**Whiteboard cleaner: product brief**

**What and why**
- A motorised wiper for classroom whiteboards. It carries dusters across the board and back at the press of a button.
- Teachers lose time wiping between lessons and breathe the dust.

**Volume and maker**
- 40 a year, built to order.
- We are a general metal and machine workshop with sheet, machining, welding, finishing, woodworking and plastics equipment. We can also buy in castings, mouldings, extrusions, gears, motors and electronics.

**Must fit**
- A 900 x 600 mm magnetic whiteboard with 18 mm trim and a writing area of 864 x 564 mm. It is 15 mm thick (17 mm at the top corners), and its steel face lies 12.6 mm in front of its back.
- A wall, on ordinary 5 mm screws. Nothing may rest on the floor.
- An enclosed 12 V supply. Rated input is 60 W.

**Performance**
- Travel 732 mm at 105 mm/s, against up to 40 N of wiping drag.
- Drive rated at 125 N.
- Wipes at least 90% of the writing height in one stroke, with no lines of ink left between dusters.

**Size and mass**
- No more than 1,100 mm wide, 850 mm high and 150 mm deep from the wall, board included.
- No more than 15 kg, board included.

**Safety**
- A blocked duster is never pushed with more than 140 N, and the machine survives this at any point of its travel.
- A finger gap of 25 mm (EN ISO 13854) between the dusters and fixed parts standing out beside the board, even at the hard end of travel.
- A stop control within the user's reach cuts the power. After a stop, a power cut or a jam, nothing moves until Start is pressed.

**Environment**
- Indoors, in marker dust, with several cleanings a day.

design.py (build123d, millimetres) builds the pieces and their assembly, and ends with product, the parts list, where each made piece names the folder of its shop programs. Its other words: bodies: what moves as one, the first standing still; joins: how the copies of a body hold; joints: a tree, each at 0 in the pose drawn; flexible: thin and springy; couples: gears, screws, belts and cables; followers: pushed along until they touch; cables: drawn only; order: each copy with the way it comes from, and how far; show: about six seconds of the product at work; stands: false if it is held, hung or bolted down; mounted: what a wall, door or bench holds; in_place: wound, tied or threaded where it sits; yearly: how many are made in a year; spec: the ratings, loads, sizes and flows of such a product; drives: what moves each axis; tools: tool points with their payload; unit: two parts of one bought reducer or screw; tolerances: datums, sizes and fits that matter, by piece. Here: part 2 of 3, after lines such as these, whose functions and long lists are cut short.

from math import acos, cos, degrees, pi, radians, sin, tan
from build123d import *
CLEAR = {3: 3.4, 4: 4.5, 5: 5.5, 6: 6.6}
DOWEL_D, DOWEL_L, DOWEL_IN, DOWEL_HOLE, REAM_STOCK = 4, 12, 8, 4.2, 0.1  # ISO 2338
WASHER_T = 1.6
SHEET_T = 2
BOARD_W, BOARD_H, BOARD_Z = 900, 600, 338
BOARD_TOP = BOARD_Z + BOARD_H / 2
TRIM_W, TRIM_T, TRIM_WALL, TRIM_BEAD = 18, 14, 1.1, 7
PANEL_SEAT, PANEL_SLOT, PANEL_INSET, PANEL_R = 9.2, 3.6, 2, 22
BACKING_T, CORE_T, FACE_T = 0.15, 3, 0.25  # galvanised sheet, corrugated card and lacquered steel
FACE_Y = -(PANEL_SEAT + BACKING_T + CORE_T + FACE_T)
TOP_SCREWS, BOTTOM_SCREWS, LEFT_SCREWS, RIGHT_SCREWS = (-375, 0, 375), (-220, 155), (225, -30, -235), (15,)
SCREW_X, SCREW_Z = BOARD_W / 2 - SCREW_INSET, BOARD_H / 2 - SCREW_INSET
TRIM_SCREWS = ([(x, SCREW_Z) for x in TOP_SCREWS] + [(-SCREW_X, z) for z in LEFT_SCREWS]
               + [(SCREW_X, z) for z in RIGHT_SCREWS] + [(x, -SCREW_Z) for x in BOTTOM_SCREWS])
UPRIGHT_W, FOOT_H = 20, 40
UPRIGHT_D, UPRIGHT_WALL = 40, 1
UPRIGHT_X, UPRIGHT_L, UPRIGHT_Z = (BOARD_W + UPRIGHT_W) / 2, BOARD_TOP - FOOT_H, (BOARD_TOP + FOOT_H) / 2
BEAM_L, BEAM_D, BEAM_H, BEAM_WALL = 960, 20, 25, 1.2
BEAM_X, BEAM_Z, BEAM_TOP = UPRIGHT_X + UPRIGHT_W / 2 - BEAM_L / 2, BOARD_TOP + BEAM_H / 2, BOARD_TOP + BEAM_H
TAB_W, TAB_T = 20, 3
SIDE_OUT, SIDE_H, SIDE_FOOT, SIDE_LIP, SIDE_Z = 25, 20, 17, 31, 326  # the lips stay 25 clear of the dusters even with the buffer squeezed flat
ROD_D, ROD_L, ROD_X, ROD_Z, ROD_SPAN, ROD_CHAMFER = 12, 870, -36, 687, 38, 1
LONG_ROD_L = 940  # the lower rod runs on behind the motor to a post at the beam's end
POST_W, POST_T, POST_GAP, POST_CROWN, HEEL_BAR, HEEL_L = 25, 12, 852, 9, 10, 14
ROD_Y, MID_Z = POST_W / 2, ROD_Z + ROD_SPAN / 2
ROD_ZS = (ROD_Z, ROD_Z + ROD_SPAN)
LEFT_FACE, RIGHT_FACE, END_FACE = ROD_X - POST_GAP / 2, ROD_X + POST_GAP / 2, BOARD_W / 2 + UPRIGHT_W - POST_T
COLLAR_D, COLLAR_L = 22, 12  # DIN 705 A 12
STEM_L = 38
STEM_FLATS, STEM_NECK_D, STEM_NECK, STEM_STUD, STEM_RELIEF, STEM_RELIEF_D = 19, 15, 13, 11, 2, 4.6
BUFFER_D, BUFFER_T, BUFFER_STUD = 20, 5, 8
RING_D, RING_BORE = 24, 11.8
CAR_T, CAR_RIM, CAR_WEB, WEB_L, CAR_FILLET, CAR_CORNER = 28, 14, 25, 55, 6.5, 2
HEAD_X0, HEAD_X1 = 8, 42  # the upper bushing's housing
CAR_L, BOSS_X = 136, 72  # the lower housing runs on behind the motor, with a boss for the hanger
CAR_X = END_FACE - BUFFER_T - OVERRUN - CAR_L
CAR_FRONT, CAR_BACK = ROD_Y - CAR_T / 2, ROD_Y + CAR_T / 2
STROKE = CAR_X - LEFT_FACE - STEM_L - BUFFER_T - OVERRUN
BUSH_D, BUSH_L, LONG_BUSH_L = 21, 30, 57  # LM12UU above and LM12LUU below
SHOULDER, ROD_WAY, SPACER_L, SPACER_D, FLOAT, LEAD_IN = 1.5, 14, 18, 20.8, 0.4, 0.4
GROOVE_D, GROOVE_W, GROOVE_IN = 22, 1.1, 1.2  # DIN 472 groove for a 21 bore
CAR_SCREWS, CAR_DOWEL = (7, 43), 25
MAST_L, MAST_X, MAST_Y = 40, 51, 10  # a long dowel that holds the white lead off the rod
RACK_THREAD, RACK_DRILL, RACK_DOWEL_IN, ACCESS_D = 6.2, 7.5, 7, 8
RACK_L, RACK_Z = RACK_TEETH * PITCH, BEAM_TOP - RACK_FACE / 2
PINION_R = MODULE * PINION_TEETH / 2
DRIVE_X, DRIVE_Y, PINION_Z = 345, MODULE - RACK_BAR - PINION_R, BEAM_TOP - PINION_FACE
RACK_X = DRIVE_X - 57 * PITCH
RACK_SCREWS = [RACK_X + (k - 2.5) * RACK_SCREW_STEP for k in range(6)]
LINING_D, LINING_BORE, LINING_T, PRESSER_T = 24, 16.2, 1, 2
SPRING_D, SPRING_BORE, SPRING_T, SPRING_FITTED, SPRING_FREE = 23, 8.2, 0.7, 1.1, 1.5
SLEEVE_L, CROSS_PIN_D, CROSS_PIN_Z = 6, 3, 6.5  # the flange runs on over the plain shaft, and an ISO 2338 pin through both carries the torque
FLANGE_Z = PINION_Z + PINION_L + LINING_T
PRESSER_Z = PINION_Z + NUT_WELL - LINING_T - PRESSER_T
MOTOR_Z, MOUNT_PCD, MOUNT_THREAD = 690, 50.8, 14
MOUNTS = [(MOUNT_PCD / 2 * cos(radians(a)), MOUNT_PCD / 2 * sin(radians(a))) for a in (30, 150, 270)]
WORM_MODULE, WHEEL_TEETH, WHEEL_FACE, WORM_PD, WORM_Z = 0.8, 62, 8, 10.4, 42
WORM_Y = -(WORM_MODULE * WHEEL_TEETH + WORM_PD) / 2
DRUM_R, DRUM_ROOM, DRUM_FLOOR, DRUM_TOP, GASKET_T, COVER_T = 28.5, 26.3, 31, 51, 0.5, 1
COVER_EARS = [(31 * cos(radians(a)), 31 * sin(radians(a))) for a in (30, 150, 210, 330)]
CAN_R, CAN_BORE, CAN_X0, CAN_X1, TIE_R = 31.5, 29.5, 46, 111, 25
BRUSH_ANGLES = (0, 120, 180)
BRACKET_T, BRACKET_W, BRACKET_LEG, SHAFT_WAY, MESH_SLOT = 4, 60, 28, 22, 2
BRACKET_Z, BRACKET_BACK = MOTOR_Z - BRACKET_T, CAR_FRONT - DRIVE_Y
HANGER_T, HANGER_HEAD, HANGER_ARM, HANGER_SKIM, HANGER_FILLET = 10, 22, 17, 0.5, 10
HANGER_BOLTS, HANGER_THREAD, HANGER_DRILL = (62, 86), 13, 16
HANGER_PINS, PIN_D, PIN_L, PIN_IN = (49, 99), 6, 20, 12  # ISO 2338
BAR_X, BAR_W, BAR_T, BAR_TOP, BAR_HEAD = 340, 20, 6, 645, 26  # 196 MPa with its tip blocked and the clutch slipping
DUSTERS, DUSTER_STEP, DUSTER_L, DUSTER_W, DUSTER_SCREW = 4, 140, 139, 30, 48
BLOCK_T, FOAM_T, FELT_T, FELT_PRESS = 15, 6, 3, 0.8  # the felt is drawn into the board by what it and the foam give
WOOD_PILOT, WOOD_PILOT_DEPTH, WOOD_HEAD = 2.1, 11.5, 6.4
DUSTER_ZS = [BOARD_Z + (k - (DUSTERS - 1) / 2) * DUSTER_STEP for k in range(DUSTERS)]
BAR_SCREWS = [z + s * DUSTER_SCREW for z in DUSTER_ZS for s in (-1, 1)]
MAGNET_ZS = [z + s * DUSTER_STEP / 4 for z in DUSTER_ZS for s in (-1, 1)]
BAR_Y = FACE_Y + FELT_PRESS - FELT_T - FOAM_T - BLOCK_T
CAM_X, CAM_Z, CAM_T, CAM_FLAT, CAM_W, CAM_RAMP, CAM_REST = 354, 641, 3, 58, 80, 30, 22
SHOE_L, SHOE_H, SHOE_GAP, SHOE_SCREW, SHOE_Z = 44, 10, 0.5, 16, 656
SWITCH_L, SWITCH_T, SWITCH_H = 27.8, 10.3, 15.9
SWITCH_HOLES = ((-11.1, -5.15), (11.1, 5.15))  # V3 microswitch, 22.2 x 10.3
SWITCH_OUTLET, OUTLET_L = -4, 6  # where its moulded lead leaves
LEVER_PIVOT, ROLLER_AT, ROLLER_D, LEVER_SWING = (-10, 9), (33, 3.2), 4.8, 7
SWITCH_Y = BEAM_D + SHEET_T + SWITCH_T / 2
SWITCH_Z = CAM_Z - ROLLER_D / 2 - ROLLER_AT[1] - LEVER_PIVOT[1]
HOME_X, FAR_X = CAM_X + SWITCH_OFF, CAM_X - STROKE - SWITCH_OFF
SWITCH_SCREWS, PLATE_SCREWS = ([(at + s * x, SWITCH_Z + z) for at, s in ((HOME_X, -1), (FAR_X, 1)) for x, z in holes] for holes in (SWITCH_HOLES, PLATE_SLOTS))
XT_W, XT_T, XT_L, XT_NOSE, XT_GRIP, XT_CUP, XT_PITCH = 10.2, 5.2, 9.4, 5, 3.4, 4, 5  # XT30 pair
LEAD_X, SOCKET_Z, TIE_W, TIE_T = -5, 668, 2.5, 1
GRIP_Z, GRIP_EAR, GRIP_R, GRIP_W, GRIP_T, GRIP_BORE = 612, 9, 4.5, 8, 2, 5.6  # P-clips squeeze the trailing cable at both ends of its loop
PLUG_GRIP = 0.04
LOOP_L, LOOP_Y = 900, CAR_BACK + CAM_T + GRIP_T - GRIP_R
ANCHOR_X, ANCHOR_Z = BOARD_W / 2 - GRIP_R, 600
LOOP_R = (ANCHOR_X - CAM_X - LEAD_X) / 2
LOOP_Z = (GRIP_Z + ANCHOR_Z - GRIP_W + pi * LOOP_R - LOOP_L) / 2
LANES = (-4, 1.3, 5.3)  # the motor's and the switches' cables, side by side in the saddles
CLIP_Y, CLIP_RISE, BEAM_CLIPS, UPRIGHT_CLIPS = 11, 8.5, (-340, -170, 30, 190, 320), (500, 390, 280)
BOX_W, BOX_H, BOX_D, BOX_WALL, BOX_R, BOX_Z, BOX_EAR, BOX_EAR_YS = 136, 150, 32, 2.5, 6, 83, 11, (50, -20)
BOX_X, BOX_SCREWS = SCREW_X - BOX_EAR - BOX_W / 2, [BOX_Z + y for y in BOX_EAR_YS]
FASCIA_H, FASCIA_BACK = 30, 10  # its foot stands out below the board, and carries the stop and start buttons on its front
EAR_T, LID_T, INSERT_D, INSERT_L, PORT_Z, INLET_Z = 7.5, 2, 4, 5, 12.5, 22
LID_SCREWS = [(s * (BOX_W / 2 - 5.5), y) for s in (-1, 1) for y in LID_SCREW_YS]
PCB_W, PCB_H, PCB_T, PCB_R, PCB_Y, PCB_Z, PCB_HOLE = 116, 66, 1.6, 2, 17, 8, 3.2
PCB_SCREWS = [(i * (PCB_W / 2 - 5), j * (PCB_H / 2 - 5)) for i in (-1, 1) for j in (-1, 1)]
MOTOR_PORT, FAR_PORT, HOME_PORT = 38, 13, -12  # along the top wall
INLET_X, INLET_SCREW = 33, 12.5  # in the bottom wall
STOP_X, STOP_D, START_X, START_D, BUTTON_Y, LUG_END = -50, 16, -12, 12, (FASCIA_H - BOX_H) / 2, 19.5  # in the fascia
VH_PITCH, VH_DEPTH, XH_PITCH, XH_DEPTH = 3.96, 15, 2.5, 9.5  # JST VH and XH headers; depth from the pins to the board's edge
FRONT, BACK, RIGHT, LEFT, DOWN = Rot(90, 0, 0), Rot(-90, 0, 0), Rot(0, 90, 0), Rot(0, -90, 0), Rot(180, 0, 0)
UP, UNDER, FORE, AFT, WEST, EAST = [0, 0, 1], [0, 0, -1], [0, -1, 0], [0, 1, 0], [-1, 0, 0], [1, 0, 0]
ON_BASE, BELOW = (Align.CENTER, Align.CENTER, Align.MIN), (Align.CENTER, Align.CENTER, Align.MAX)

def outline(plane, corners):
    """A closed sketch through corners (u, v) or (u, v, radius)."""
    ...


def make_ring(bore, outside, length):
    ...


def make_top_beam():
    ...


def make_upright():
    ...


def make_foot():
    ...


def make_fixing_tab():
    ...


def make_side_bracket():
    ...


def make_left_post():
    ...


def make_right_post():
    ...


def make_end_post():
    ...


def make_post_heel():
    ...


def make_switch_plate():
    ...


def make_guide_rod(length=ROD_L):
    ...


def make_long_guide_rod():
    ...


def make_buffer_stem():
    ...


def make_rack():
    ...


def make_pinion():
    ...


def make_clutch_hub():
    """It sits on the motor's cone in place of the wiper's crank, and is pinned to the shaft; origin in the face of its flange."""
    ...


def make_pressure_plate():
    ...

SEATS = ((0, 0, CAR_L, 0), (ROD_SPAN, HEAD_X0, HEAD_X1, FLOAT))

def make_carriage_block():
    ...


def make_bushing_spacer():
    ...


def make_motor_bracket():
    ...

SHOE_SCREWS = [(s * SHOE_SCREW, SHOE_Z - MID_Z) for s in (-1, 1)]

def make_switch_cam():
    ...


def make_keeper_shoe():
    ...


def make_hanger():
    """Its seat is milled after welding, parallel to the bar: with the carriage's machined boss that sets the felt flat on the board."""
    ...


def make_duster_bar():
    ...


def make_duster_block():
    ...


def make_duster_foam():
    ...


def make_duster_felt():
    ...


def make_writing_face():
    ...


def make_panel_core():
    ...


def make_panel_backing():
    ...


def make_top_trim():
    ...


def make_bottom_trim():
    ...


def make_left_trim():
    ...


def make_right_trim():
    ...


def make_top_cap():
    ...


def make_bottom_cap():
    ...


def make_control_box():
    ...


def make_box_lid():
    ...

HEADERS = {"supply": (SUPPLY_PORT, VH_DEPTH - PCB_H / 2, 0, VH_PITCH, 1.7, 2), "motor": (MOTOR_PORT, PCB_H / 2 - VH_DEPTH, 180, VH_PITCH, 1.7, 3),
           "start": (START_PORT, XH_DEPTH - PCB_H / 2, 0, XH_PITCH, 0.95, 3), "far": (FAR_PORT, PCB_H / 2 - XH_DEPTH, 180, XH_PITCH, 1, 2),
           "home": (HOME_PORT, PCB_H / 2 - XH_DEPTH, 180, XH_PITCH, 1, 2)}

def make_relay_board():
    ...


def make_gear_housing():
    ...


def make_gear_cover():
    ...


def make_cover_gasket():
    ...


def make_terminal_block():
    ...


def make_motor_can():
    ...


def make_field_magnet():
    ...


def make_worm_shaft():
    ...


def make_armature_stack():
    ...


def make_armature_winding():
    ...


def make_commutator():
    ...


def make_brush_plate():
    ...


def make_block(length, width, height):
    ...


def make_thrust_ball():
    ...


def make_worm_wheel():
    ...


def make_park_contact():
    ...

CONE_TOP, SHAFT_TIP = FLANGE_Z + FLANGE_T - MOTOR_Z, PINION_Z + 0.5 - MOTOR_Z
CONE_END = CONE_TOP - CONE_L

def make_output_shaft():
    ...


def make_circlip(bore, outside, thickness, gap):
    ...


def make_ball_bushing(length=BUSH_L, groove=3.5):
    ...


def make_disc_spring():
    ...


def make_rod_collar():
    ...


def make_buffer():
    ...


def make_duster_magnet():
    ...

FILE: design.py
def make_switch_body():
    with BuildPart() as p:
        with BuildSketch(Plane.XZ):
            RectangleRounded(SWITCH_L, SWITCH_H, 2.5)
            with Locations((LEVER_PIVOT[0], LEVER_PIVOT[1] - 1)):
                RectangleRounded(5, 7, 2)
            with Locations(*SWITCH_HOLES):
                Circle(1.6, mode=Mode.SUBTRACT)
            with Locations(LEVER_PIVOT):
                Circle(1.05, mode=Mode.SUBTRACT)
        extrude(amount=SWITCH_T / 2, both=True)
        with Locations((LEVER_PIVOT[0], 0, SWITCH_H / 2)):
            Box(6, 5, 6, align=ON_BASE, mode=Mode.SUBTRACT)
        with Locations((-5, 0, SWITCH_H / 2)):
            Box(2.8, 4, 0.6, align=ON_BASE)
        with Locations((SWITCH_OUTLET, 0, -SWITCH_H / 2)):
            Cone(2.5, 3.5, OUTLET_L, align=BELOW)
    return p.part


def make_switch_lever():
    with BuildPart() as p:
        Cylinder(1, SWITCH_T, rotation=(90, 0, 0))
        extrude(outline(Plane.XZ, [(0, -0.3), (ROLLER_AT[0] + 1, -0.3), (ROLLER_AT[0] + 1, 3), (ROLLER_AT[0] - 1, 3), (ROLLER_AT[0] - 1, 0.3), (0, 0.3)]), 2.4, both=True)
        with Locations((ROLLER_AT[0], 0, ROLLER_AT[1])):
            Cylinder(ROLLER_D / 2, 4.8, rotation=(90, 0, 0))
    return p.part


def keyed_sketch(plane, inset):
    """The XT30's section, square on one side and round on the other."""
    w, t = XT_W / 2 - inset, XT_T / 2 - inset
    return outline(plane, [(-w, -t), (w, -t, t - 0.5), (w, t, t - 0.5), (-w, t)])


def make_motor_socket():
    with BuildPart() as p:
        extrude(keyed_sketch(Plane.XY, 0), XT_L)
        extrude(keyed_sketch(Plane.XY, 0.7), XT_NOSE, mode=Mode.SUBTRACT)
        with Locations((0, 0, XT_L)), GridLocations(XT_PITCH, 0, 2, 1):
            Cylinder(1.3, XT_CUP, align=ON_BASE)
    return p.part


def make_motor_plug():
    with BuildPart() as p:
        extrude(keyed_sketch(Plane.XY, 0), -XT_GRIP)
        extrude(keyed_sketch(Plane.XY, 0.7 - PLUG_GRIP / 2), XT_NOSE)
        with Locations((0, 0, -XT_GRIP)), GridLocations(XT_PITCH, 0, 2, 1):
            Cylinder(1.3, XT_CUP, align=BELOW)
    return p.part


def make_socket_tie():
    with BuildPart() as p:
        with BuildSketch():
            with Locations((0, -CAM_T / 2)):
                RectangleRounded(XT_W + 2 * TIE_T, XT_T + CAM_T + 2 * TIE_T, TIE_T)
                Rectangle(XT_W, XT_T + CAM_T, mode=Mode.SUBTRACT)
        extrude(amount=TIE_W / 2, both=True)
    return p.part


def make_cable_grip():
    with BuildPart() as p:
        with BuildSketch():
            with Locations((0, GRIP_R)):
                Circle(GRIP_R)
            Rectangle(GRIP_EAR + 4, GRIP_T, align=(Align.MIN, Align.MIN))
            with Locations((0, GRIP_R)):
                Circle(GRIP_BORE / 2, mode=Mode.SUBTRACT)
        extrude(amount=GRIP_W / 2, both=True)
        with Locations(Pos(GRIP_EAR, 0) * BACK):
            Hole(CLEAR[3] / 2)
    return p.part


def make_cable_saddle():
    with BuildPart() as p:
        extrude(outline(Plane.XY, [(-4, -5, 3), (11, -5), (11, 5), (-4, 5, 3)]), 2)
        Hole(CLEAR[3] / 2)
        with BuildSketch(Plane.YZ.offset(6)):
            RectangleRounded(18, 13.5, 2, align=(Align.CENTER, Align.MIN))
            with Locations((0, CLIP_RISE)):
                RectangleRounded(15.4, 7, 1, mode=Mode.SUBTRACT)
        extrude(amount=5)
    return p.part


def make_gland():
    with BuildPart() as p:
        revolve(outline(Plane.XZ, [(0, -8), (6, -8), (6, 5.5), (8.4, 5.5), (8.4, 16), (6, 22), (0, 22)]), Axis.Z)
        with BuildSketch():
            RegularPolygon(7.5, 6, major_radius=False)
        extrude(amount=3.5)
        Hole(3.25)
    return p.part


def make_power_inlet():
    with BuildPart() as p:
        with BuildSketch():
            RectangleRounded(33, 14, 4)
            with GridLocations(2 * INLET_SCREW, 0, 2, 1):
                Circle(CLEAR[3] / 2, mode=Mode.SUBTRACT)
        extrude(amount=2.5)
        Box(16, 8.2, 12, align=BELOW)
        extrude(outline(Plane.XY.offset(-6), [(-7, -3.2), (5, -3.2), (7, -1.2), (7, 1.2), (5, 3.2), (-7, 3.2)]), 9, mode=Mode.SUBTRACT)
        with GridLocations(7.2, 0, 2, 1):
            Cylinder(1.75, 17, align=BELOW)
    return p.part


def make_stop_switch():
    r = STOP_D / 2
    with BuildPart() as p:
        revolve(outline(Plane.XZ, [(0, -14), (r - 0.5, -14), (r - 0.5, -9), (r, -9), (r, 0), (9.5, 0), (9.5, 3, 1), (7, 3), (7, 8), (12.5, 8, 1),
                                   (12.5, 14, 3), (0, 16)]), Axis.Z)
        with GridLocations(8, 3, 2, 2):
            Box(2.8, 0.5, LUG_END, align=BELOW)
    return p.part


def make_start_button():
    r = START_D / 2
    with BuildPart() as p:
        revolve(outline(Plane.XZ, [(0, -14), (5, -14), (5, -11), (r, -11), (r, 0), (8.5, 0), (8.5, 3, 1.5), (5, 3), (5, 6, 2), (0, 6)]), Axis.Z)
        with GridLocations(4, 3, 2, 2):
            Box(2, 0.5, LUG_END, align=BELOW)
    return p.part


def make_header(pitch, depth, height, pin, pins=2):
    row = (pins - 1) * pitch
    with BuildPart() as p:
        with Locations((0, 1.5)):
            Box(row + 4.8, depth + 1, height, align=(Align.CENTER, Align.MAX, Align.MIN))
        with Locations((0, -2.5, height / 2)):
            Box(row + 3.2, depth, height - 1.6, align=(Align.CENTER, Align.MAX, Align.CENTER), mode=Mode.SUBTRACT)
        with GridLocations(pitch, 0, pins, 1):
            Box(pin, pin, 3.4, align=BELOW)
    return p.part


def make_header_plug(pitch, depth, height, pins=2):
    row = (pins - 1) * pitch
    with BuildPart() as p:
        with Locations((0, -2.5, height / 2)):
            Box(row + 3.2 + PLUG_GRIP, depth, height - 1.6, align=(Align.CENTER, Align.MAX, Align.CENTER))
        chamfer(p.edges().group_by(Axis.Y)[-1], 0.4)
        with Locations((0, -depth - 1.5, height / 2)):
            Box(row + 4.8, 2, height - 0.4)
    return p.part


def make_screw(head, d, length, head_d, head_h):
    """A socket, button, pan or tapping screw."""
    with BuildPart() as p:
        tip = (0.1 * d, 0.8 * d) if head == "tapping" else (0.38 * d, 0.12 * d)
        revolve(outline(Plane.XZ, [(0, 0), (0, -length), (tip[0], -length), (d / 2, tip[1] - length), (d / 2, 0)]), Axis.Z)
        Cylinder(head_d / 2, head_h, align=ON_BASE)
        fillet(p.edges().sort_by(Axis.Z)[-1], head_h * {"socket": 0.1, "button": 0.85}.get(head, 0.55))
        with BuildSketch(Plane.XY.offset(head_h)):
            if head in ("socket", "button"):
                RegularPolygon((d - (1 if head == "socket" else 2)) / 2, 6, major_radius=False)
            else:
                Rectangle(d, d / 4)
                Rectangle(d / 4, d)
        extrude(amount=-0.55 * head_h, mode=Mode.SUBTRACT)
    return p.part


def make_wood_screw(d, length):
    with BuildPart() as p:
        revolve(outline(Plane.XZ, [(0, 0), (0, -length), (0.1, -length), (d / 2, 1.2 * d - length), (d / 2, -d / 2), (d, 0)]), Axis.Z)
        with BuildSketch():
            Rectangle(d, d / 4)
            Rectangle(d / 4, d)
        extrude(amount=-0.4 * d, mode=Mode.SUBTRACT)
    return p.part


def make_set_screw(d, length):
    with BuildPart() as p:
        Cylinder(d / 2, length, align=BELOW)
        chamfer(p.edges().sort_by(Axis.Z)[0], 0.6)
        with BuildSketch():
            RegularPolygon(d / 4, 6, major_radius=False)
        extrude(amount=-2.3, mode=Mode.SUBTRACT)
    return p.part


def make_nut(d, flats, height, collar=0):
    with BuildPart() as p:
        with BuildSketch():
            RegularPolygon(flats / 2, 6, major_radius=False)
        extrude(amount=height)
        if collar:
            with Locations((0, 0, height)):
                Cone(0.47 * flats, 0.4 * flats, collar, align=ON_BASE)
        Hole(d / 2)
    return p.part


def make_insert():
    with BuildPart() as p:
        Cylinder(INSERT_D / 2, INSERT_L, align=BELOW)
        Hole(3 / 2)
    return p.part


def make_dowel(length, d=DOWEL_D):
    with BuildPart() as p:
        Cylinder(d / 2, length, align=ON_BASE)
        chamfer(p.edges().filter_by(GeomType.CIRCLE), 0.4)
    return p.part


def make_lead_tie():
    with BuildPart() as p:
        with BuildSketch():
            with Locations((0, 1.6)):
                SlotCenterToCenter(3.2, DOWEL_D + 1.6, rotation=90)
                SlotCenterToCenter(3.2, DOWEL_D, rotation=90, mode=Mode.SUBTRACT)
        extrude(amount=1.25, both=True)
    return p.part


# ======== Places
PANEL = Pos(0, 0, BOARD_Z) * FRONT
CARRIAGE = Pos(CAR_X, ROD_Y, ROD_Z)
CAM_BACK = Pos(CAM_X, CAR_BACK + CAM_T, MID_Z)
SOCKET = CAM_BACK * Pos(LEAD_X, XT_T / 2, SOCKET_Z - XT_L / 2 - MID_Z)
CLUTCH = Pos(DRIVE_X, DRIVE_Y)
MOTOR = Pos(DRIVE_X, DRIVE_Y, MOTOR_Z)
ARMATURE = MOTOR * Pos(0, WORM_Y, WORM_Z)
BRUSH_GEAR = ARMATURE * Pos(43, 0, 0) * RIGHT
MAST = CARRIAGE * Pos(MAST_X, MAST_Y, CAR_WEB - DOWEL_IN)
TIE = MAST * Pos(0, 0, 22) * Rot(0, 0, -30)
HOME_SWITCH, FAR_SWITCH = Pos(HOME_X, SWITCH_Y, SWITCH_Z) * Rot(0, 0, 180), Pos(FAR_X, SWITCH_Y, SWITCH_Z)
PIVOT = Pos(LEVER_PIVOT[0], 0, LEVER_PIVOT[1])
GRIP = CAM_BACK * Pos(LEAD_X, GRIP_T, GRIP_Z - MID_Z) * DOWN
ANCHOR = Plane((BOARD_W / 2, LOOP_Y, ANCHOR_Z), x_dir=FORE, z_dir=UNDER).location
SADDLES = [Pos(x, CLIP_Y, BOARD_TOP) * DOWN for x in BEAM_CLIPS] + [Pos(BOARD_W / 2, CLIP_Y, z) * LEFT for z in UPRIGHT_CLIPS]
BOX = Plane((BOX_X, TAB_T, BOX_Z), x_dir=(-1, 0, 0), z_dir=(0, 1, 0)).location
PCB = BOX * Pos(0, PCB_Y, PCB_Z)
HEADER_AT = {name: PCB * Pos(x, y, PCB_T) * Rot(0, 0, turn) for name, (x, y, turn, *_) in HEADERS.items()}
GLANDS = [BOX * Pos(x, BOX_H / 2, PORT_Z) * BACK for x in (MOTOR_PORT, FAR_PORT, HOME_PORT)]
INLET = BOX * Pos(INLET_X, -BOX_H / 2, INLET_Z) * FRONT
STOP, START = (BOX * Pos(x, BUTTON_Y, FASCIA_BACK) * DOWN for x in (STOP_X, START_X))
TABS = ([(x, BOARD_TOP, -90) for x in TOP_SCREWS] + [(-BOARD_W / 2, BOARD_Z + z, 0) for z in LEFT_SCREWS]
        + [(BOARD_W / 2, z, 180) for z in (BOARD_Z + RIGHT_SCREWS[0], *BOX_SCREWS)])
VH_HEIGHT, XH_HEIGHT = 8.8, 6

if __name__ == "__main__":
    upright, foot, tab, side_bracket = make_upright(), make_foot(), make_fixing_tab(), make_side_bracket()
    switch_plate, collar, lining = make_switch_plate(), make_rod_collar(), make_ring(LINING_BORE, LINING_D, LINING_T)
    top_cap, bottom_cap, dowel, cable_grip = make_top_cap(), make_bottom_cap(), make_dowel(DOWEL_L), make_cable_grip()
    long_bushing, circlip, hanger_pin = make_ball_bushing(LONG_BUSH_L, 5.5), make_circlip(17, GROOVE_D, 1, 5), make_dowel(PIN_L, PIN_D)
    duster_block, duster_magnet = make_duster_block(), make_duster_magnet()
    magnet, armature_bush, ball, contact = make_field_magnet(), make_ring(8, 14, 10), make_thrust_ball(), make_park_contact()
    brush, brush_spring = make_block(7, 5, 5), make_ring(3.2, 4, 4.45)
    switch, lever, saddle, gland = make_switch_body(), make_switch_lever(), make_cable_saddle(), make_gland()
    xh_header, xh_plug = make_header(XH_PITCH, XH_DEPTH, XH_HEIGHT, 0.6), make_header_plug(XH_PITCH, XH_DEPTH, XH_HEIGHT)
    m3x6, m3x8, m3x10, m3x16, m3x18, m3x20, m3x67 = (make_screw("pan", 3, length, 5.6, 2.4) for length in (6, 8, 10, 16, 18, 20, 67))
    m4x6, m5x12, m6x20 = make_screw("socket", 4, 6, 7, 4), make_screw("socket", 5, 12, 8.5, 5), make_screw("socket", 6, 20, 10, 6)
    m6x16, tapping_screw, wood_screw = make_screw("button", 6, 16, 10.5, 3.3), make_screw("tapping", 2.9, 6.5, 5.5, 2.4), make_wood_screw(3, 16)
    set_m5, set_m6, insert = make_set_screw(5, 6), make_set_screw(6, 6), make_insert()
    nut_m3, nut_m12, washer_m6 = make_nut(3, 5.5, 2.4, 1.6), make_nut(12, 18, 6), make_ring(6.4, 12, WASHER_T)

    assembly = Compound(children=[
        Pos(BEAM_X, BEAM_D / 2, BEAM_Z) * make_top_beam(),  # Top beam-1
        *[Pos(s * UPRIGHT_X, UPRIGHT_D / 2, UPRIGHT_Z) * upright for s in (-1, 1)],  # Upright
        *[Pos(x, UPRIGHT_D / 2, 0) * foot for x in (-UPRIGHT_X, UPRIGHT_X, UPRIGHT_W - UPRIGHT_X)],  # Foot
        *[Pos(x, TAB_T / 2, z) * FRONT * Rot(0, 0, turn) * tab for x, z, turn in TABS],  # Fixing tab
        *[Plane((s * (BOARD_W / 2 + UPRIGHT_W), -SIDE_OUT / 2, SIDE_Z), (0, -1, 0), (-s, 0, 0)).location * side_bracket for s in (-1, 1)],  # Side bracket
        Pos(LEFT_FACE - POST_T, ROD_Y, ROD_Z) * Plane.YZ.location * make_left_post(),  # Left post-1
        Pos(RIGHT_FACE, ROD_Y, ROD_Z) * Plane.YZ.location * make_right_post(),  # Right post-1
        Pos(END_FACE, ROD_Y, ROD_Z) * Plane.YZ.location * make_end_post(),  # End post-1
        Pos(LEFT_FACE + HEEL_BAR / 2, BEAM_D / 2, BEAM_TOP + HEEL_BAR / 2) * make_post_heel(),  # Post heel-1
        *[Pos(x, BEAM_D + SHEET_T / 2, SWITCH_Z) * Rot(0, 0, turn) * FRONT * switch_plate for x, turn in ((HOME_X, 180), (FAR_X, 0))],  # Switch plate

        Pos(ROD_X, ROD_Y, ROD_ZS[1]) * RIGHT * make_guide_rod(),  # Guide rod-1
        Pos(ROD_X + (LONG_ROD_L - ROD_L) / 2, ROD_Y, ROD_Z) * RIGHT * make_long_guide_rod(),  # Long guide rod-1
        *[Pos(x + POST_T / 2, ROD_Y + ROD_D / 2 + 6, z) * BACK * set_m5
          for z, right in zip(ROD_ZS, (END_FACE, RIGHT_FACE)) for x in (LEFT_FACE - POST_T, right)],  # Rod set screw, thread lock
        *[Pos(LEFT_FACE + COLLAR_L / 2, ROD_Y, z) * RIGHT * collar for z in ROD_ZS],  # Rod collar
        *[Pos(LEFT_FACE + COLLAR_L / 2, ROD_Y + ROD_D / 2 + 6, z) * BACK * set_m6 for z in ROD_ZS],  # Collar set screw, thread lock
        Pos(LEFT_FACE, ROD_Y, MID_Z) * RIGHT * make_buffer_stem(),  # Buffer stem-1
        Pos(LEFT_FACE + STEM_L, ROD_Y, MID_Z) * RIGHT * make_buffer(),  # Buffer-1
        Pos(END_FACE, ROD_Y, ROD_Z) * LEFT * make_ring(RING_BORE, RING_D, BUFFER_T),  # Buffer ring-1
        Pos(RACK_X, 0, RACK_Z) * FRONT * make_rack(),  # Rack-1
        Pos(RACK_X, -RACK_DOWEL_IN, RACK_Z) * BACK * dowel,  # Dowel-1
        *[Pos(x, BEAM_WALL, RACK_Z) * BACK * m4x6 for x in RACK_SCREWS],  # Rack screw, thread lock

        PANEL * Pos(0, 0, PANEL_SEAT) * make_panel_backing(),  # Panel backing-1
        PANEL * Pos(0, 0, PANEL_SEAT + BACKING_T) * make_panel_core(),  # Panel core-1
        PANEL * Pos(0, 0, PANEL_SEAT + BACKING_T + CORE_T) * make_writing_face(),  # Writing face-1
        PANEL * Pos(0, BOARD_H / 2) * Rot(0, 0, 180) * make_top_trim(),  # Top trim-1
        PANEL * Pos(0, -BOARD_H / 2) * make_bottom_trim(),  # Bottom trim-1
        PANEL * Pos(-BOARD_W / 2, 0) * Rot(0, 0, -90) * make_left_trim(),  # Left trim-1
        PANEL * Pos(BOARD_W / 2, 0) * Rot(0, 0, 90) * make_right_trim(),  # Right trim-1
        *[PANEL * Pos(s * BOARD_W / 2, BOARD_H / 2) * Rot(0, 0, turn) * top_cap for s, turn in ((-1, -90), (1, 180))],  # Top cap
        *[PANEL * Pos(s * BOARD_W / 2, -BOARD_H / 2) * Rot(0, 0, turn) * bottom_cap for s, turn in ((-1, 0), (1, 90))],  # Bottom cap
        *[PANEL * Pos(x, z, TRIM_T) * m3x18 for x, z in TRIM_SCREWS if z > -SCREW_Z],  # Trim screw
        *[PANEL * Pos(x, -SCREW_Z, TRIM_T) * m3x20 for x in BOTTOM_SCREWS],  # Trim bolt
        *[PANEL * Pos(x, -SCREW_Z) * DOWN * nut_m3 for x in BOTTOM_SCREWS],  # Trim nut

        CARRIAGE * make_carriage_block(),  # Carriage block-1
        CARRIAGE * Pos(HEAD_X1 - SHOULDER, 0, ROD_SPAN) * LEFT * make_ball_bushing(),  # Ball bushing-1
        *[CARRIAGE * Pos(CAR_L - SHOULDER - x, 0, 0) * LEFT * long_bushing for x in (0, LONG_BUSH_L + SPACER_L)],  # Long ball bushing
        CARRIAGE * Pos(CAR_L - SHOULDER - LONG_BUSH_L, 0, 0) * LEFT * make_bushing_spacer(),  # Bushing spacer-1
        *[CARRIAGE * Pos(mouth + GROOVE_IN + GROOVE_W, 0, z) * LEFT * circlip for z, mouth, _, _ in SEATS],  # Circlip
        MAST * make_dowel(MAST_L),  # Lead mast-1
        TIE * make_lead_tie(),  # Lead tie-1
        Pos(DRIVE_X, DRIVE_Y, BRACKET_Z) * make_motor_bracket(),  # Motor bracket-1
        Pos(CAR_X + CAR_DOWEL, CAR_FRONT + DOWEL_IN, MID_Z) * FRONT * dowel,  # Dowel-2
        *[Pos(CAR_X + x, CAR_FRONT - BRACKET_T, MID_Z) * FRONT * m5x12 for x in CAR_SCREWS],  # Carriage screw, thread lock
        CAM_BACK * FRONT * make_switch_cam(),  # Switch cam-1
        *[Pos(CAR_X + x, CAR_BACK + CAM_T, MID_Z) * BACK * m5x12 for x in CAR_SCREWS],  # Carriage screw, thread lock
        Pos(CAM_X, CAR_BACK, SHOE_Z) * make_keeper_shoe(),  # Keeper shoe-1
        *[CAM_BACK * Pos(x, 0, z) * BACK * m3x8 for x, z in SHOE_SCREWS],  # Shoe screw
        SOCKET * make_motor_socket(),  # Lead socket-1
        SOCKET * Pos(0, 0, XT_L / 2) * make_socket_tie(),  # Socket tie-1
        SOCKET * make_motor_plug(),  # Lead plug-1
        *[place * cable_grip for place in (GRIP, ANCHOR)],  # Cable clamp
        GRIP * Pos(GRIP_EAR, 0) * FRONT * m3x6,  # Clamp screw, thread lock-1

        MOTOR * make_gear_housing(),  # Gear housing-1
        MOTOR * Pos(0, 0, DRUM_TOP) * make_cover_gasket(),  # Cover gasket-1
        MOTOR * Pos(0, 0, DRUM_TOP + GASKET_T) * make_gear_cover(),  # Gear cover-1
        *[MOTOR * Pos(x, y, DRUM_TOP + GASKET_T + COVER_T) * m3x6 for x, y in COVER_EARS],  # Cover screw
        *[MOTOR * Pos(x, 0, DRUM_TOP + GASKET_T) * contact for x in (12, 15.5, 19)],  # Park contact
        MOTOR * Pos(26, WORM_Y - 2, 26) * make_terminal_block(),  # Terminal block-1
        MOTOR * make_ring(12, 15, DRUM_FLOOR),  # Output bush-1
        MOTOR * Pos(0, 0, DRUM_FLOOR) * make_ring(12.2, 20, 1),  # Thrust washer-1
        MOTOR * make_output_shaft(),  # Output shaft-1
        MOTOR * Pos(0, 0, -1.2) * make_circlip(9, 18.5, 1.1, 7.6),  # Shaft clip-1
        MOTOR * Pos(0, 0, WORM_Z) * Rot(0, 0, -90) * make_worm_wheel(),  # Worm wheel-1
        MOTOR * Pos(0, 0, WORM_Z + WHEEL_FACE / 2) * Rot(0, 0, 180) * make_circlip(21, 41, 0.5, 6),  # Park ring-1
        ARMATURE * make_motor_can(),  # Motor can-1
        *[ARMATURE * Pos(CAN_X1, 0, s * TIE_R) * RIGHT * m3x67 for s in (-1, 1)],  # Can screw
        *[ARMATURE * Rot(turn, 0, 0) * magnet for turn in (0, 180)],  # Field magnet
        ARMATURE * RIGHT * Rot(0, 0, -90) * make_worm_shaft(),  # Worm shaft-1
        ARMATURE * make_armature_stack(),  # Armature-1
        ARMATURE * make_armature_winding(),  # Armature winding-1
        ARMATURE * make_commutator(),  # Commutator-1
        *[ARMATURE * Pos(x, 0, 0) * RIGHT * armature_bush for x in (16, 105)],  # Armature bush
        ARMATURE * Pos(CAN_X1, 0, 0) * RIGHT * make_ring(14, 22, 4),  # Bush seat-1
        *[ARMATURE * Pos(x, 0, 0) * ball for x in (-19.1, 124.5)],  # Thrust ball
        ARMATURE * Pos(-31.1, 0, 0) * LEFT * make_set_screw(6, 10),  # Thrust screw-1
        ARMATURE * Pos(-26, 0, 0) * LEFT * make_nut(6, 10, 3.2),  # Thrust locknut-1
        BRUSH_GEAR * make_brush_plate(),  # Brush plate-1
        *[BRUSH_GEAR * Rot(0, 0, a) * Pos(12.55, 0, 6) * brush for a in BRUSH_ANGLES],  # Carbon brush
        *[BRUSH_GEAR * Rot(0, 0, a) * Pos(16.05, 0, 6) * RIGHT * brush_spring for a in BRUSH_ANGLES],  # Brush spring
        *[MOTOR * Pos(x, y, -BRACKET_T) * DOWN * washer_m6 for x, y in MOUNTS],  # Washer
        *[MOTOR * Pos(x, y, -BRACKET_T - WASHER_T) * DOWN * m6x16 for x, y in MOUNTS],  # Mounting bolt, thread lock
        CLUTCH * Pos(0, 0, FLANGE_Z) * make_clutch_hub(),  # Clutch hub-1
        CLUTCH * Pos(-LINING_D / 2, 0, FLANGE_Z + CROSS_PIN_Z) * RIGHT * make_dowel(LINING_D, CROSS_PIN_D),  # Hub pin-1
        *[CLUTCH * Pos(0, 0, z) * lining for z in (FLANGE_Z - LINING_T, PRESSER_Z + PRESSER_T)],  # Friction washer
        CLUTCH * Pos(0, 0, PINION_Z) * make_pinion(),  # Pinion-1
        CLUTCH * Pos(0, 0, PRESSER_Z) * make_pressure_plate(),  # Pressure plate-1
        CLUTCH * Pos(0, 0, PRESSER_Z - SPRING_FITTED) * make_disc_spring(),  # Disc spring-1
        CLUTCH * Pos(0, 0, PRESSER_Z - SPRING_FITTED) * DOWN * make_nut(8, 13, 6.8, 2.4),  # Pinion nut-1

        Pos(DRIVE_X, BAR_Y + HANGER_T, ROD_Z) * FRONT * make_hanger(),  # Hanger-1
        *[Pos(DRIVE_X + x, BAR_Y, ROD_Z) * FRONT * m6x20 for x in HANGER_BOLTS],  # Hanger screw, thread lock
        *[Pos(DRIVE_X + x, BAR_Y, ROD_Z) * BACK * hanger_pin for x in HANGER_PINS],  # Hanger pin
        Pos(BAR_X, BAR_Y, 0) * FRONT * make_duster_bar(),  # Duster bar-1
        *[Pos(BAR_X, BAR_Y + BLOCK_T, z) * FRONT * duster_block for z in DUSTER_ZS],  # Duster block
        Pos(BAR_X, BAR_Y + BLOCK_T + FOAM_T, BOARD_Z) * FRONT * make_duster_foam(),  # Duster foam-1
        *[Pos(BAR_X, BAR_Y + BLOCK_T, z) * BACK * duster_magnet for z in MAGNET_ZS],  # Duster magnet
        Pos(BAR_X, FACE_Y + FELT_PRESS, BOARD_Z) * FRONT * make_duster_felt(),  # Duster felt-1
        *[Pos(BAR_X, BAR_Y - BAR_T + WOOD_HEAD / 2 - 3, z) * FRONT * wood_screw for z in BAR_SCREWS],  # Duster screw

        *[place * switch for place in (HOME_SWITCH, FAR_SWITCH)],  # End switch
        HOME_SWITCH * PIVOT * lever,  # Switch lever-1
        FAR_SWITCH * PIVOT * Rot(0, -LEVER_SWING, 0) * lever,  # Switch lever-2
        *[Pos(x, SWITCH_Y + SWITCH_T / 2, z) * BACK * m3x16 for x, z in SWITCH_SCREWS],  # Switch screw, thread lock
        *[Pos(x, BEAM_D + SHEET_T, z) * BACK * tapping_screw for x, z in PLATE_SCREWS],  # Plate screw
        *[place * saddle for place in SADDLES],  # Cable saddle
        *[place * Pos(0, 0, 2) * tapping_screw for place in SADDLES],  # Saddle screw
        ANCHOR * Pos(GRIP_EAR, GRIP_T) * BACK * tapping_screw,  # Saddle screw-9

        BOX * make_control_box(),  # Control box-1
        *[PCB * Pos(x, y) * insert for x, y in PCB_SCREWS],  # Insert
        *[BOX * Pos(x, y, BOX_D) * insert for x, y in LID_SCREWS],  # Insert
        PCB * make_relay_board(),  # Relay board-1
        HEADER_AT["supply"] * make_header(VH_PITCH, VH_DEPTH, VH_HEIGHT, 1.1),  # Power header-1
        HEADER_AT["motor"] * make_header(VH_PITCH, VH_DEPTH, VH_HEIGHT, 1.1, 3),  # Output header-1
        *[HEADER_AT[name] * xh_header for name in ("far", "home")],  # Signal header
        HEADER_AT["start"] * make_header(XH_PITCH, XH_DEPTH, XH_HEIGHT, 0.6, 3),  # Button header-1
        HEADER_AT["supply"] * make_header_plug(VH_PITCH, VH_DEPTH, VH_HEIGHT),  # Power plug-1
        HEADER_AT["motor"] * make_header_plug(VH_PITCH, VH_DEPTH, VH_HEIGHT, 3),  # Output plug-1
        *[HEADER_AT[name] * xh_plug for name in ("far", "home")],  # Signal plug
        HEADER_AT["start"] * make_header_plug(XH_PITCH, XH_DEPTH, XH_HEIGHT, 3),  # Button plug-1
        *[place * gland for place in GLANDS],  # Gland
        *[place * Pos(0, 0, -BOX_WALL) * DOWN * nut_m12 for place in GLANDS],  # Gland nut
        INLET * make_power_inlet(),  # Power inlet-1
        *[INLET * Pos(s * INLET_SCREW, 0, 2.5) * m3x10 for s in (-1, 1)],  # Inlet screw
        *[INLET * Pos(s * INLET_SCREW, 0, -BOX_WALL) * DOWN * nut_m3 for s in (-1, 1)],  # Inlet nut
        STOP * make_stop_switch(),  # Stop switch-1
        STOP * Pos(0, 0, -BOX_WALL) * DOWN * make_nut(STOP_D, 19, 3),  # Stop nut-1
        START * make_start_button(),  # Start button-1
        START * Pos(0, 0, -BOX_WALL) * DOWN * nut_m12,  # Button nut-1
        BOX * Pos(0, 0, BOX_D) * make_box_lid(),  # Box lid-1
        *[PCB * Pos(x, y, PCB_T) * m3x6 for x, y in PCB_SCREWS],  # Short screw
        *[BOX * Pos(-BOX_W / 2 - BOX_EAR, y, EAR_T) * m3x10 for y in BOX_EAR_YS],  # Box screw
        *[BOX * Pos(x, y, BOX_D + LID_T) * m3x6 for x, y in LID_SCREWS],  # Short screw
    ])


# ======== Product
def copies(name, last, first=1):
    return [f"{name}-{k}" for k in range(first, last + 1)]


def put(names, way, travel):
    return {"put": [names] if isinstance(names, str) else names, "from": way, "travel": travel}


def made(folder, material, finish, **more):
    return {"folder": folder, "material": material, "finish": finish, **more}


def bought(name, material, finish, grams, *threads):
    return {"bought": name, "material": material, "finish": finish, "grams": grams, **({"threads": list(threads)} if threads else {})}


def thread(male, d, pitch, start, end):
    return {"male": male, "d": d, "pitch": pitch, "from": list(start), "to": list(end)}


def spot(body, place, point, way):
    """A cable's point and direction, given in a placed piece's own coordinates."""
    return [body, list((place * Pos(point)).position), list((place * Pos(way)).position - place.position)]


def at_plug(name, side, way):
    """Where a wire leaves (way -1) or enters (way 1) a plug on the relay board."""
    pitch, _, pins = HEADERS[name][3:]
    depth, height = (VH_DEPTH, VH_HEIGHT) if pitch == VH_PITCH else (XH_DEPTH, XH_HEIGHT)
    return spot("frame", HEADER_AT[name], (side * (pins - 1) * pitch / 2, -depth - 2.5, height / 2), (0, way, 0))


def to_box(lane, gland_place, plug):
    """A cable's way down the right upright and through its gland."""
    return [*[["frame", [BOARD_W / 2 - CLIP_RISE, CLIP_Y + lane, z], UNDER] for z in UPRIGHT_CLIPS],
            spot("frame", gland_place, (0, 0, 24), UNDER), spot("frame", gland_place, (0, 0, -8), UNDER), at_plug(plug, 0, 1)]


def at_lug(button, x, y, way):
    """Where a wire lies across a button's solder lugs."""
    return spot("frame", button, (x, y, 1.5 - LUG_END), way)


STEEL, PLATE, SHAFTING, FREE_CUTTING = "mild steel S235", "structural steel S355", "hardened shaft steel", "free-cutting steel 11SMnPb30"
BROWN, DARK, OLIVE, CHAMPAGNE = "#6e4a22 paint", "#33291a paint", "#45412b paint", "#d8d3b8 anodised aluminium"
GEARMOTOR = "wiper gearmotor 12 V 30 W 50 rpm, worm gearbox 62:1"
END_SWITCH = "sealed V3 roller lever microswitch with moulded lead, 5 A"
STOP_SWITCH = "emergency stop button 16 mm, short body, mushroom 25, twist to release, 2 NC 5 A"
WHITEBOARD = "magnetic whiteboard 900 x 600 in aluminium trim"
WHITEBOARD_PARTS = {  # count, material, finish, grams
    "Writing face": (1, "steel DC01", "white paint", 1046), "Panel core": (1, "card", "#b99a68 paint", 265),
    "Panel backing": (1, "galvanised steel DX51D", "zinc steel", 628),
    **{f"{side} trim": (1, "aluminium 6063-T6", CHAMPAGNE, grams) for side, grams in (("Top", 200), ("Bottom", 200), ("Left", 130), ("Right", 130))},
    "Top cap": (2, "ABS", "#9c8d66 plastic", 9), "Bottom cap": (2, "ABS", "#d8d3b8 plastic", 6),
}
WHITEBOARD_COPIES = [c for name, part in WHITEBOARD_PARTS.items() for c in copies(name, part[0])]
GEARMOTOR_PARTS = {  # count, material, finish, grams, threads
    "Gear housing": (1, "aluminium A380", OLIVE, 190, *[thread(False, 6, 1, (x, y, 0), (x, y, MOUNT_THREAD)) for x, y in MOUNTS]),
    "Cover gasket": (1, "card", "black paint", 1), "Gear cover": (1, "steel DC01", OLIVE, 24), "Cover screw": (4, "steel", "blackened steel", 0.7),
    "Park contact": (3, "phosphor bronze", "bronze", 0.12), "Terminal block": (1, "PA6", "#38362a plastic", 12),
    "Output bush": (1, "sintered bronze", "bronze", 14), "Thrust washer": (1, "steel", "steel", 1.5),
    "Output shaft": (1, "steel C45", "steel", 66, thread(True, 8, 1.25, (0, 0, CONE_END), (0, 0, SHAFT_TIP))),
    "Shaft clip": (1, "spring steel", "blackened steel", 1.4), "Worm wheel": (1, "acetal (POM)", "white plastic", 17),
    "Park ring": (1, "brass C260", "brass", 4), "Motor can": (1, "steel DC01", "#141c12 paint", 240), "Can screw": (2, "steel", "blackened steel", 4),
    "Field magnet": (2, "ferrite", "dark grey paint", 78), "Worm shaft": (1, "steel C45", "steel", 58),
    "Armature": (1, "electrical steel M400-50A", "steel", 215), "Armature winding": (1, "copper", "copper", 120), "Commutator": (1, "copper", "copper", 12),
    "Armature bush": (2, "sintered bronze", "bronze", 7), "Bush seat": (1, "spring steel", "blackened steel", 3), "Thrust ball": (2, "steel", "steel", 0.3),
    "Thrust screw": (1, "steel", "blackened steel", 2), "Thrust locknut": (1, "steel", "blackened steel", 1.5),
    "Brush plate": (1, "PA6-GF30", "#d8cfa0 plastic", 6), "Carbon brush": (3, "carbon", "black paint", 0.5), "Brush spring": (3, "spring steel", "steel", 0.1),
}
GEARMOTOR_COPIES = [c for name, part in GEARMOTOR_PARTS.items() for c in copies(name, part[0])]
HEADER_COPIES = ["Power header-1", "Output header-1", *copies("Signal header", 2), "Button header-1"]
ROTOR = ["Worm shaft-1", "Armature-1", "Armature winding-1", "Commutator-1"]
CLUTCH_STACK = ["Friction washer-1", "Pinion-1", "Friction washer-2", "Pressure plate-1", "Disc spring-1", "Pinion nut-1"]
OUTPUT = ["Output shaft-1", "Shaft clip-1", "Worm wheel-1", "Park ring-1", "Clutch hub-1", "Hub pin-1", *CLUTCH_STACK]

product = {
    "name": "Automatic whiteboard cleaner gantry",
    "yearly": 40,
    "pieces": {
        "Top beam": made("top_beam", STEEL, DARK), "Upright": made("upright", STEEL, BROWN), "Foot": made("foot", STEEL, BROWN),
        "Fixing tab": made("fixing_tab", STEEL, BROWN), "Side bracket": made("side_bracket", STEEL, "#55401f paint"),
        "Left post": made("left_post", STEEL, BROWN, threads=[thread(False, 6, 1, (0, ROD_SPAN / 2, POST_T), (0, ROD_SPAN / 2, 0))]),
        "Right post": made("right_post", STEEL, "white paint"), "End post": made("end_post", STEEL, DARK),
        "Post heel": made("post_heel", STEEL, BROWN), "Switch plate": made("switch_plate", STEEL, DARK),
        "Guide rod": made("guide_rod", SHAFTING, "#443c2a steel"), "Long guide rod": made("long_guide_rod", SHAFTING, "#443c2a steel"),
        "Buffer stem": made("buffer_stem", FREE_CUTTING, BROWN, threads=[thread(True, 6, 1, (0, 0, -STEM_RELIEF), (0, 0, -STEM_STUD))]),
        "Rack": made("rack", "steel C45", "#5a452a steel"), "Pinion": made("pinion", "steel C45", "#5a452a steel"),
        "Clutch hub": made("clutch_hub", FREE_CUTTING, "#5a452a steel"), "Pressure plate": made("pressure_plate", STEEL, "#5a452a steel"),
        "Carriage block": made("carriage_block", "aluminium 6061-T6", OLIVE), "Bushing spacer": made("bushing_spacer", "acetal (POM)", "white plastic"),
        "Motor bracket": made("motor_bracket", STEEL, OLIVE), "Switch cam": made("switch_cam", PLATE, OLIVE),
        "Keeper shoe": made("keeper_shoe", "acetal (POM)", "black plastic"),
        "Hanger": made("hanger", PLATE, OLIVE), "Duster bar": made("duster_bar", PLATE, "#54462a paint"),
        "Duster block": made("duster_block", "beech", "#b3a272 paint"), "Duster foam": made("duster_foam", "foam", "#b5a370 plastic"),
        "Duster felt": made("duster_felt", "felt", "#b8a880 felt"),
        "Control box": made("control_box", "PETG", "dark grey plastic"), "Box lid": made("box_lid", "acrylic", "clear"),
        "Relay board": made("relay_board", "FR4", "green plastic"),

        **{name: bought(GEARMOTOR, *part[1:]) for name, part in GEARMOTOR_PARTS.items()},
        **{name: bought(WHITEBOARD, *part[1:]) for name, part in WHITEBOARD_PARTS.items()},
        "Friction washer": bought("fibre friction washer 16x24x1", "phenolic laminate", "#8a3a22 plastic", 0.3),
        "Disc spring": bought(f"disc spring DIN 2093 {SPRING_D}x{SPRING_BORE}x{SPRING_T}, free height {SPRING_FREE}", "spring steel", "blackened steel", 2),
        "Long ball bushing": bought("linear ball bearing LM12LUU 12x21x57", "bearing steel 100Cr6", "steel", 80),
        "Ball bushing": bought("linear ball bearing LM12UU 12x21x30", "bearing steel 100Cr6", "steel", 42),
        "Circlip": {**bought("internal circlip DIN 472 21x1", "spring steel", "blackened steel", 1), "flexible": True},
        "Rod collar": bought("shaft collar DIN 705 A 12", "steel", BROWN, 24, thread(False, 6, 1, (0, COLLAR_D / 2, 0), (0, ROD_D / 2 - 1, 0))),
        "Buffer": bought("rubber buffer 20x5 with M6 stud", "rubber NR", "black rubber", 7, thread(True, 6, 1, (0, 0, 0), (0, 0, -BUFFER_STUD))),
        "Buffer ring": bought("rubber buffer ring 12x24x5", "rubber NR", "black rubber", 2),
        "End switch": bought(END_SWITCH, "PBT-GF30", "black plastic", 6), "Switch lever": bought(END_SWITCH, "stainless steel 304", "steel", 1),
        "Lead socket": bought("keyed socket XT30U-M, 15 A", "PA6", "yellow plastic", 1), "Lead plug": bought("keyed plug XT30U-F, 15 A", "PA6", "yellow plastic", 1),
        "Cable clamp": bought("P-clip for 6 mm cable", "PA6", "black plastic", 1), "Cable saddle": bought("screw-on cable saddle 15x7", "PA6", "black plastic", 1),
        **{f"{name} tie": bought("cable tie 2.5", "PA6", "black plastic", 0.1) for name in ("Lead", "Socket")},
        "Power inlet": bought("panel inlet socket XT60E-M, 30 A", "PA6", "yellow plastic", 6),
        "Power header": bought("header JST B2PS-VH, 10 A", "PA6", "white plastic", 1), "Power plug": bought("plug JST VHR-2N, 10 A", "PA6", "white plastic", 1),
        "Output header": bought("header JST B3PS-VH, 10 A", "PA6", "white plastic", 1.5), "Output plug": bought("plug JST VHR-3N, 10 A", "PA6", "white plastic", 1.3),
        "Signal header": bought("header JST S2B-XH-A, 3 A", "PA6", "white plastic", 0.4), "Signal plug": bought("plug JST XHP-2, 3 A", "PA6", "white plastic", 0.3),
        "Button header": bought("header JST S3B-XH-A, 3 A", "PA6", "white plastic", 0.5), "Button plug": bought("plug JST XHP-3, 3 A", "PA6", "white plastic", 0.4),
        "Stop switch": bought(STOP_SWITCH, "PA6", "red plastic", 11, thread(True, STOP_D, 1, (0, 0, 0), (0, 0, -9))),
        "Stop nut": bought("panel nut M16x1", "PA6", "black plastic", 0.5, thread(False, STOP_D, 1, (0, 0, 0), (0, 0, 3))),
        "Start button": bought("momentary push button 12 mm with green LED, 1 A", "PA6", "green plastic", 3, thread(True, START_D, 1.5, (0, 0, 0), (0, 0, -11))),
        "Button nut": {"bought": "ISO4035 M12x1.5"},
        "Gland": {"bought": "GLAND M12"}, "Gland nut": {"bought": "ISO4035 M12x1.5"}, "Insert": {"bought": "INSERT M3x5"},
        "Lead mast": {"bought": "ISO2338 4x40", "finish": "blackened steel"}, "Dowel": {"bought": "ISO2338 4x12"}, "Duster magnet": {"bought": "MAGNET 20x5"},
        "Rod set screw, thread lock": {"bought": "ISO4026 M5x6"}, "Collar set screw, thread lock": {"bought": "ISO4026 M6x6"},
        "Rack screw, thread lock": {"bought": "ISO4762 M4x6"}, "Carriage screw, thread lock": {"bought": "ISO4762 M5x12", "finish": "blackened steel"},
        "Hanger screw, thread lock": {"bought": "ISO4762 M6x20", "finish": "blackened steel"}, "Hanger pin": {"bought": "ISO2338 6x20"},
        "Mounting bolt, thread lock": {"bought": "ISO7380 M6x16", "finish": "blackened steel"}, "Washer": {"bought": "ISO7089 M6"},
        "Pinion nut": {"bought": "ISO7040 M8"}, "Hub pin": {"bought": "ISO2338 3x24"},
        "Trim screw": {"bought": "ISO7045 M3x18", "finish": "blackened steel"}, "Trim bolt": {"bought": "ISO7045 M3x20", "finish": "blackened steel"},
        **{f"{name} nut": {"bought": "ISO10511 M3"} for name in ("Trim", "Inlet")},
        **{f"{name} screw": {"bought": "ISO7045 M3x10"} for name in ("Inlet", "Box")},
        **{name: {"bought": "ISO7045 M3x6"} for name in ("Clamp screw, thread lock", "Short screw")},
        "Shoe screw": {"bought": "ISO7045 M3x8"}, "Switch screw, thread lock": {"bought": "ISO7045 M3x16"},
        **{f"{name} screw": {"bought": "TAPPING 2.9x6.5"} for name in ("Saddle", "Plate")},
        "Duster screw": {"bought": "WOOD 3x16", "finish": "blackened steel"},
    },
    "bodies": {
        "frame": ["Top beam-1"],
        "carriage": ["Carriage block-1", "Ball bushing-1", *copies("Long ball bushing", 2), "Bushing spacer-1", *copies("Circlip", 2), "Lead mast-1", "Lead tie-1",
                     "Dowel-2", "Motor bracket-1", *copies("Carriage screw, thread lock", 4), "Switch cam-1", "Keeper shoe-1", *copies("Shoe screw", 2),
                     "Lead socket-1", "Socket tie-1", "Lead plug-1", "Cable clamp-1", "Clamp screw, thread lock-1",
                     *[c for c in GEARMOTOR_COPIES if c not in ROTOR + OUTPUT], *copies("Washer", 3), *copies("Mounting bolt, thread lock", 3),
                     "Hanger-1", *copies("Hanger screw, thread lock", 2), *copies("Hanger pin", 2), "Duster bar-1", "Duster foam-1", "Duster felt-1",
                     *copies("Duster block", DUSTERS), *copies("Duster screw", 2 * DUSTERS), *copies("Duster magnet", 2 * DUSTERS)],
        "output": OUTPUT, "rotor": ROTOR, "home lever": ["Switch lever-1"], "far lever": ["Switch lever-2"],
    },
    "joins": [
        # The frame and the duster bar are TIG welded.
        *[[c, "Top beam-1", "weld"] for c in (*copies("Upright", 2), "Left post-1", "Right post-1", "End post-1", *copies("Fixing tab", 3))],
        *[[c, "Upright-1", "weld"] for c in ("Foot-1", "Side bracket-1", *copies("Fixing tab", 6, 4))],
        *[[c, "Upright-2", "weld"] for c in ("Foot-2", "Side bracket-2", *copies("Fixing tab", 9, 7))],
        ["Post heel-1", "Left post-1", "weld"], ["Post heel-1", "Top beam-1", "weld"], ["Foot-3", "Foot-1", "weld"], ["Duster bar-1", "Hanger-1", "weld"],
        *[["Duster foam-1", c, "glue"] for c in ("Duster felt-1", *copies("Duster block", DUSTERS))],
        *[[f"Duster magnet-{k + 1}", f"Duster block-{k // 2 + 1}", "glue"] for k in range(2 * DUSTERS)],
        ["Dowel-1", "Rack-1", "press"], *[[c, "Carriage block-1", "press"] for c in ("Dowel-2", "Lead mast-1", *copies("Hanger pin", 2))],
        *[["Hub pin-1", c, "press"] for c in ("Clutch hub-1", "Output shaft-1")],  # the cone only centres the hub
        ["Buffer ring-1", "Long guide rod-1", "press"],
        ["Lead tie-1", "Lead mast-1", "tie"], ["Socket tie-1", "Lead socket-1", "tie"], ["Socket tie-1", "Switch cam-1", "tie"],
        ["Lead plug-1", "Lead socket-1", "press"],  # its sprung contacts hold it, and it comes out by hand
        *[[c, "Control box-1", "press"] for c in copies("Insert", 8)],  # knurled, and melted in with a hot tip
        *[[c, "Relay board-1", "solder"] for c in HEADER_COPIES],
        *[[c.replace("header", "plug"), c, "press"] for c in HEADER_COPIES],  # they latch
    ],
    "joints": [
        # The end switches stop the carriage within this range; the buffers stand just beyond it.
        {"name": "travel", "type": "slide", "on": "frame", "moves": "carriage", "at": [CAR_X + CAR_L / 2, ROD_Y, ROD_Z], "axis": EAST, "range": [-STROKE, 0]},
        {"name": "pinion", "type": "hinge", "on": "carriage", "moves": "output", "at": [DRIVE_X, DRIVE_Y, MOTOR_Z + DRUM_FLOOR / 2], "axis": UP},
        {"name": "armature", "type": "hinge", "on": "carriage", "moves": "rotor", "at": list(ARMATURE.position), "axis": EAST},
        # Each lever can go 1 degree further than the cam takes it
        {"name": "home switch", "type": "hinge", "on": "frame", "moves": "home lever", "at": list((HOME_SWITCH * PIVOT).position), "axis": AFT, "range": [0, LEVER_SWING]},
        {"name": "far switch", "type": "hinge", "on": "frame", "moves": "far lever", "at": list((FAR_SWITCH * PIVOT).position), "axis": FORE, "range": [-LEVER_SWING, 0]},
    ],
    "couples": [
        {"follows": "pinion", "drive": "travel", "ratio": degrees(1 / PINION_R), "between": ["Pinion-1", "Rack-1"]},
        {"follows": "armature", "drive": "pinion", "ratio": -WHEEL_TEETH, "between": ["Worm shaft-1", "Worm wheel-1"], "unit": True},
    ],
    "followers": [{"joint": "home switch", "between": ["Switch lever-1", "Switch cam-1"], "toward": 1},
                  {"joint": "far switch", "between": ["Switch lever-2", "Switch cam-1"], "toward": 1}],
    # A small wiper motor gives 2.5 N m rated and 50 rpm, here on a pitch radius of 20. The worm holds the carriage at rest.
    # Its stall of 8 N m never reaches the rack: the peak is that of the slip clutch, which is set between 125 and 140 N.
    "drives": [{"joint": "travel", "by": ["Motor can-1", "Armature-1"], "rated": 125, "peak": 140, "speed": 105, "brake": False}],
    "tools": [{"on": "Duster bar-1", "at": [BAR_X, BAR_Y, BOARD_Z], "payload_kg": 0.3}],  # the dusters; it carries nothing else
    # One rail: 12 V, 10 A from an enclosed supply outside, through the XT60 inlet, the stop button and a self-resetting 7 A fuse on the relay board.
    # Motor (3 A running, 5.2 A with the clutch slipping, 10 A at the start): relays K1 and K2 (16 A) as a bridge, pins 1 and 3 of header J2,
    #   2 x 1.25 mm2 trailing cable, XT30 pair, yellow and white leads. Its brushes are insulated from the case; the fast brush and the park contacts are not connected.
    # Start button and its lamp: header J3, three 0.25 mm2 wires; it pulls in K3 and K1, which hold themselves, and K1 runs the carriage to the left.
    # Far switch (normally closed, 35 mA): header J4, 2 x 0.25 mm2; it drops K1; 0.2 s later, with the motor braked, K2 runs the carriage back.
    # Home switch (normally closed, 35 mA): header J5, 2 x 0.25 mm2; it drops K2, and both relays short the motor.
    # Time-out: about 27 s after the start all three relays drop, so that a blocked drive does not slip for ever.
    # Stop button (latching, both contacts side by side): in the plus wire ahead of the board, 1.25 mm2; it cuts the motor and all coils.
    #   K2 is fed through K3 only: after a stop, a power cut or a time-out nothing moves until Start is pressed.
    "cables": [
        {"d": 3, "finish": "yellow plastic", "through": [
            spot("carriage", MOTOR, (8, WORM_Y - 5, 10), WEST), spot("carriage", MOTOR, (-14, -37, 4), WEST),
            spot("carriage", MOTOR, (-66, -18, 18), (-0.8, 0.45, 0.4)), spot("carriage", MOTOR, (-89, 22, 38), (-0.2, 0.8, 0.55)),
            spot("carriage", CARRIAGE, (-62, 0, ROD_SPAN + 15.5), AFT), spot("carriage", CARRIAGE, (-57, 17.5, ROD_SPAN), (0.45, 0.15, -0.85)),
            spot("carriage", CAM_BACK, (-76, 3, 0), (0.85, 0, -0.5)), spot("carriage", CAM_BACK, (-22, 3, -10), EAST),
            spot("carriage", SOCKET, (-XT_PITCH / 2, 0, XT_L + XT_CUP), UNDER)]},
        {"d": 2.4, "finish": "white plastic", "through": [
            spot("carriage", ARMATURE, (31, 0, 19), UP), spot("carriage", ARMATURE, (42, 20, 35), AFT),
            spot("carriage", MAST, (13, -8, 41), (-0.55, 0.7, -0.45)), spot("carriage", TIE, (0, 3.6, 0), (-0.1, 0.15, -1)),
            spot("carriage", CAM_BACK, (13, 2.6, 2), (-0.2, 0.1, -1)), spot("carriage", SOCKET, (XT_PITCH / 2, 0, XT_L + XT_CUP), UNDER)]},
        {"d": 6, "finish": "black rubber", "through": [  # this and the grey cables part into two cores at each plug
            spot("carriage", SOCKET, (0, 0.5, -XT_GRIP - XT_CUP), UNDER), spot("carriage", CAM_BACK, (LEAD_X, 3.1, CAM_Z + 2 - MID_Z), UNDER),
            *[spot("carriage", GRIP, (0, GRIP_R, s * GRIP_W / 2), UP) for s in (-1, 1)],
            ["carriage", [CAM_X + LEAD_X, LOOP_Y, (GRIP_Z + LOOP_Z) / 2], UNDER],
            ["frame", [ANCHOR_X - LOOP_R, LOOP_Y, LOOP_Z - LOOP_R], EAST], ["frame", [ANCHOR_X, LOOP_Y, LOOP_Z], UP],
            *[spot("frame", ANCHOR, (0, GRIP_R, s * GRIP_W / 2), UNDER) for s in (1, -1)],
            ["frame", [ANCHOR_X - 19, LOOP_Y - 10, ANCHOR_Z + 26], [-0.9, -0.45, 0]], ["frame", [ANCHOR_X - 38, CLIP_Y + LANES[0], ANCHOR_Z + 4], UNDER],
            *to_box(LANES[0], GLANDS[0], "motor")]},
        {"d": 3.5, "finish": "grey plastic", "through": [
            spot("frame", FAR_SWITCH, (SWITCH_OUTLET, 0, -SWITCH_H / 2 - OUTLET_L), UNDER), ["frame", [FAR_X + 15, 24, SWITCH_Z - 33], EAST],
            *[["frame", [x, CLIP_Y + LANES[1], BOARD_TOP - CLIP_RISE], EAST] for x in BEAM_CLIPS], *to_box(LANES[1], GLANDS[1], "far")]},
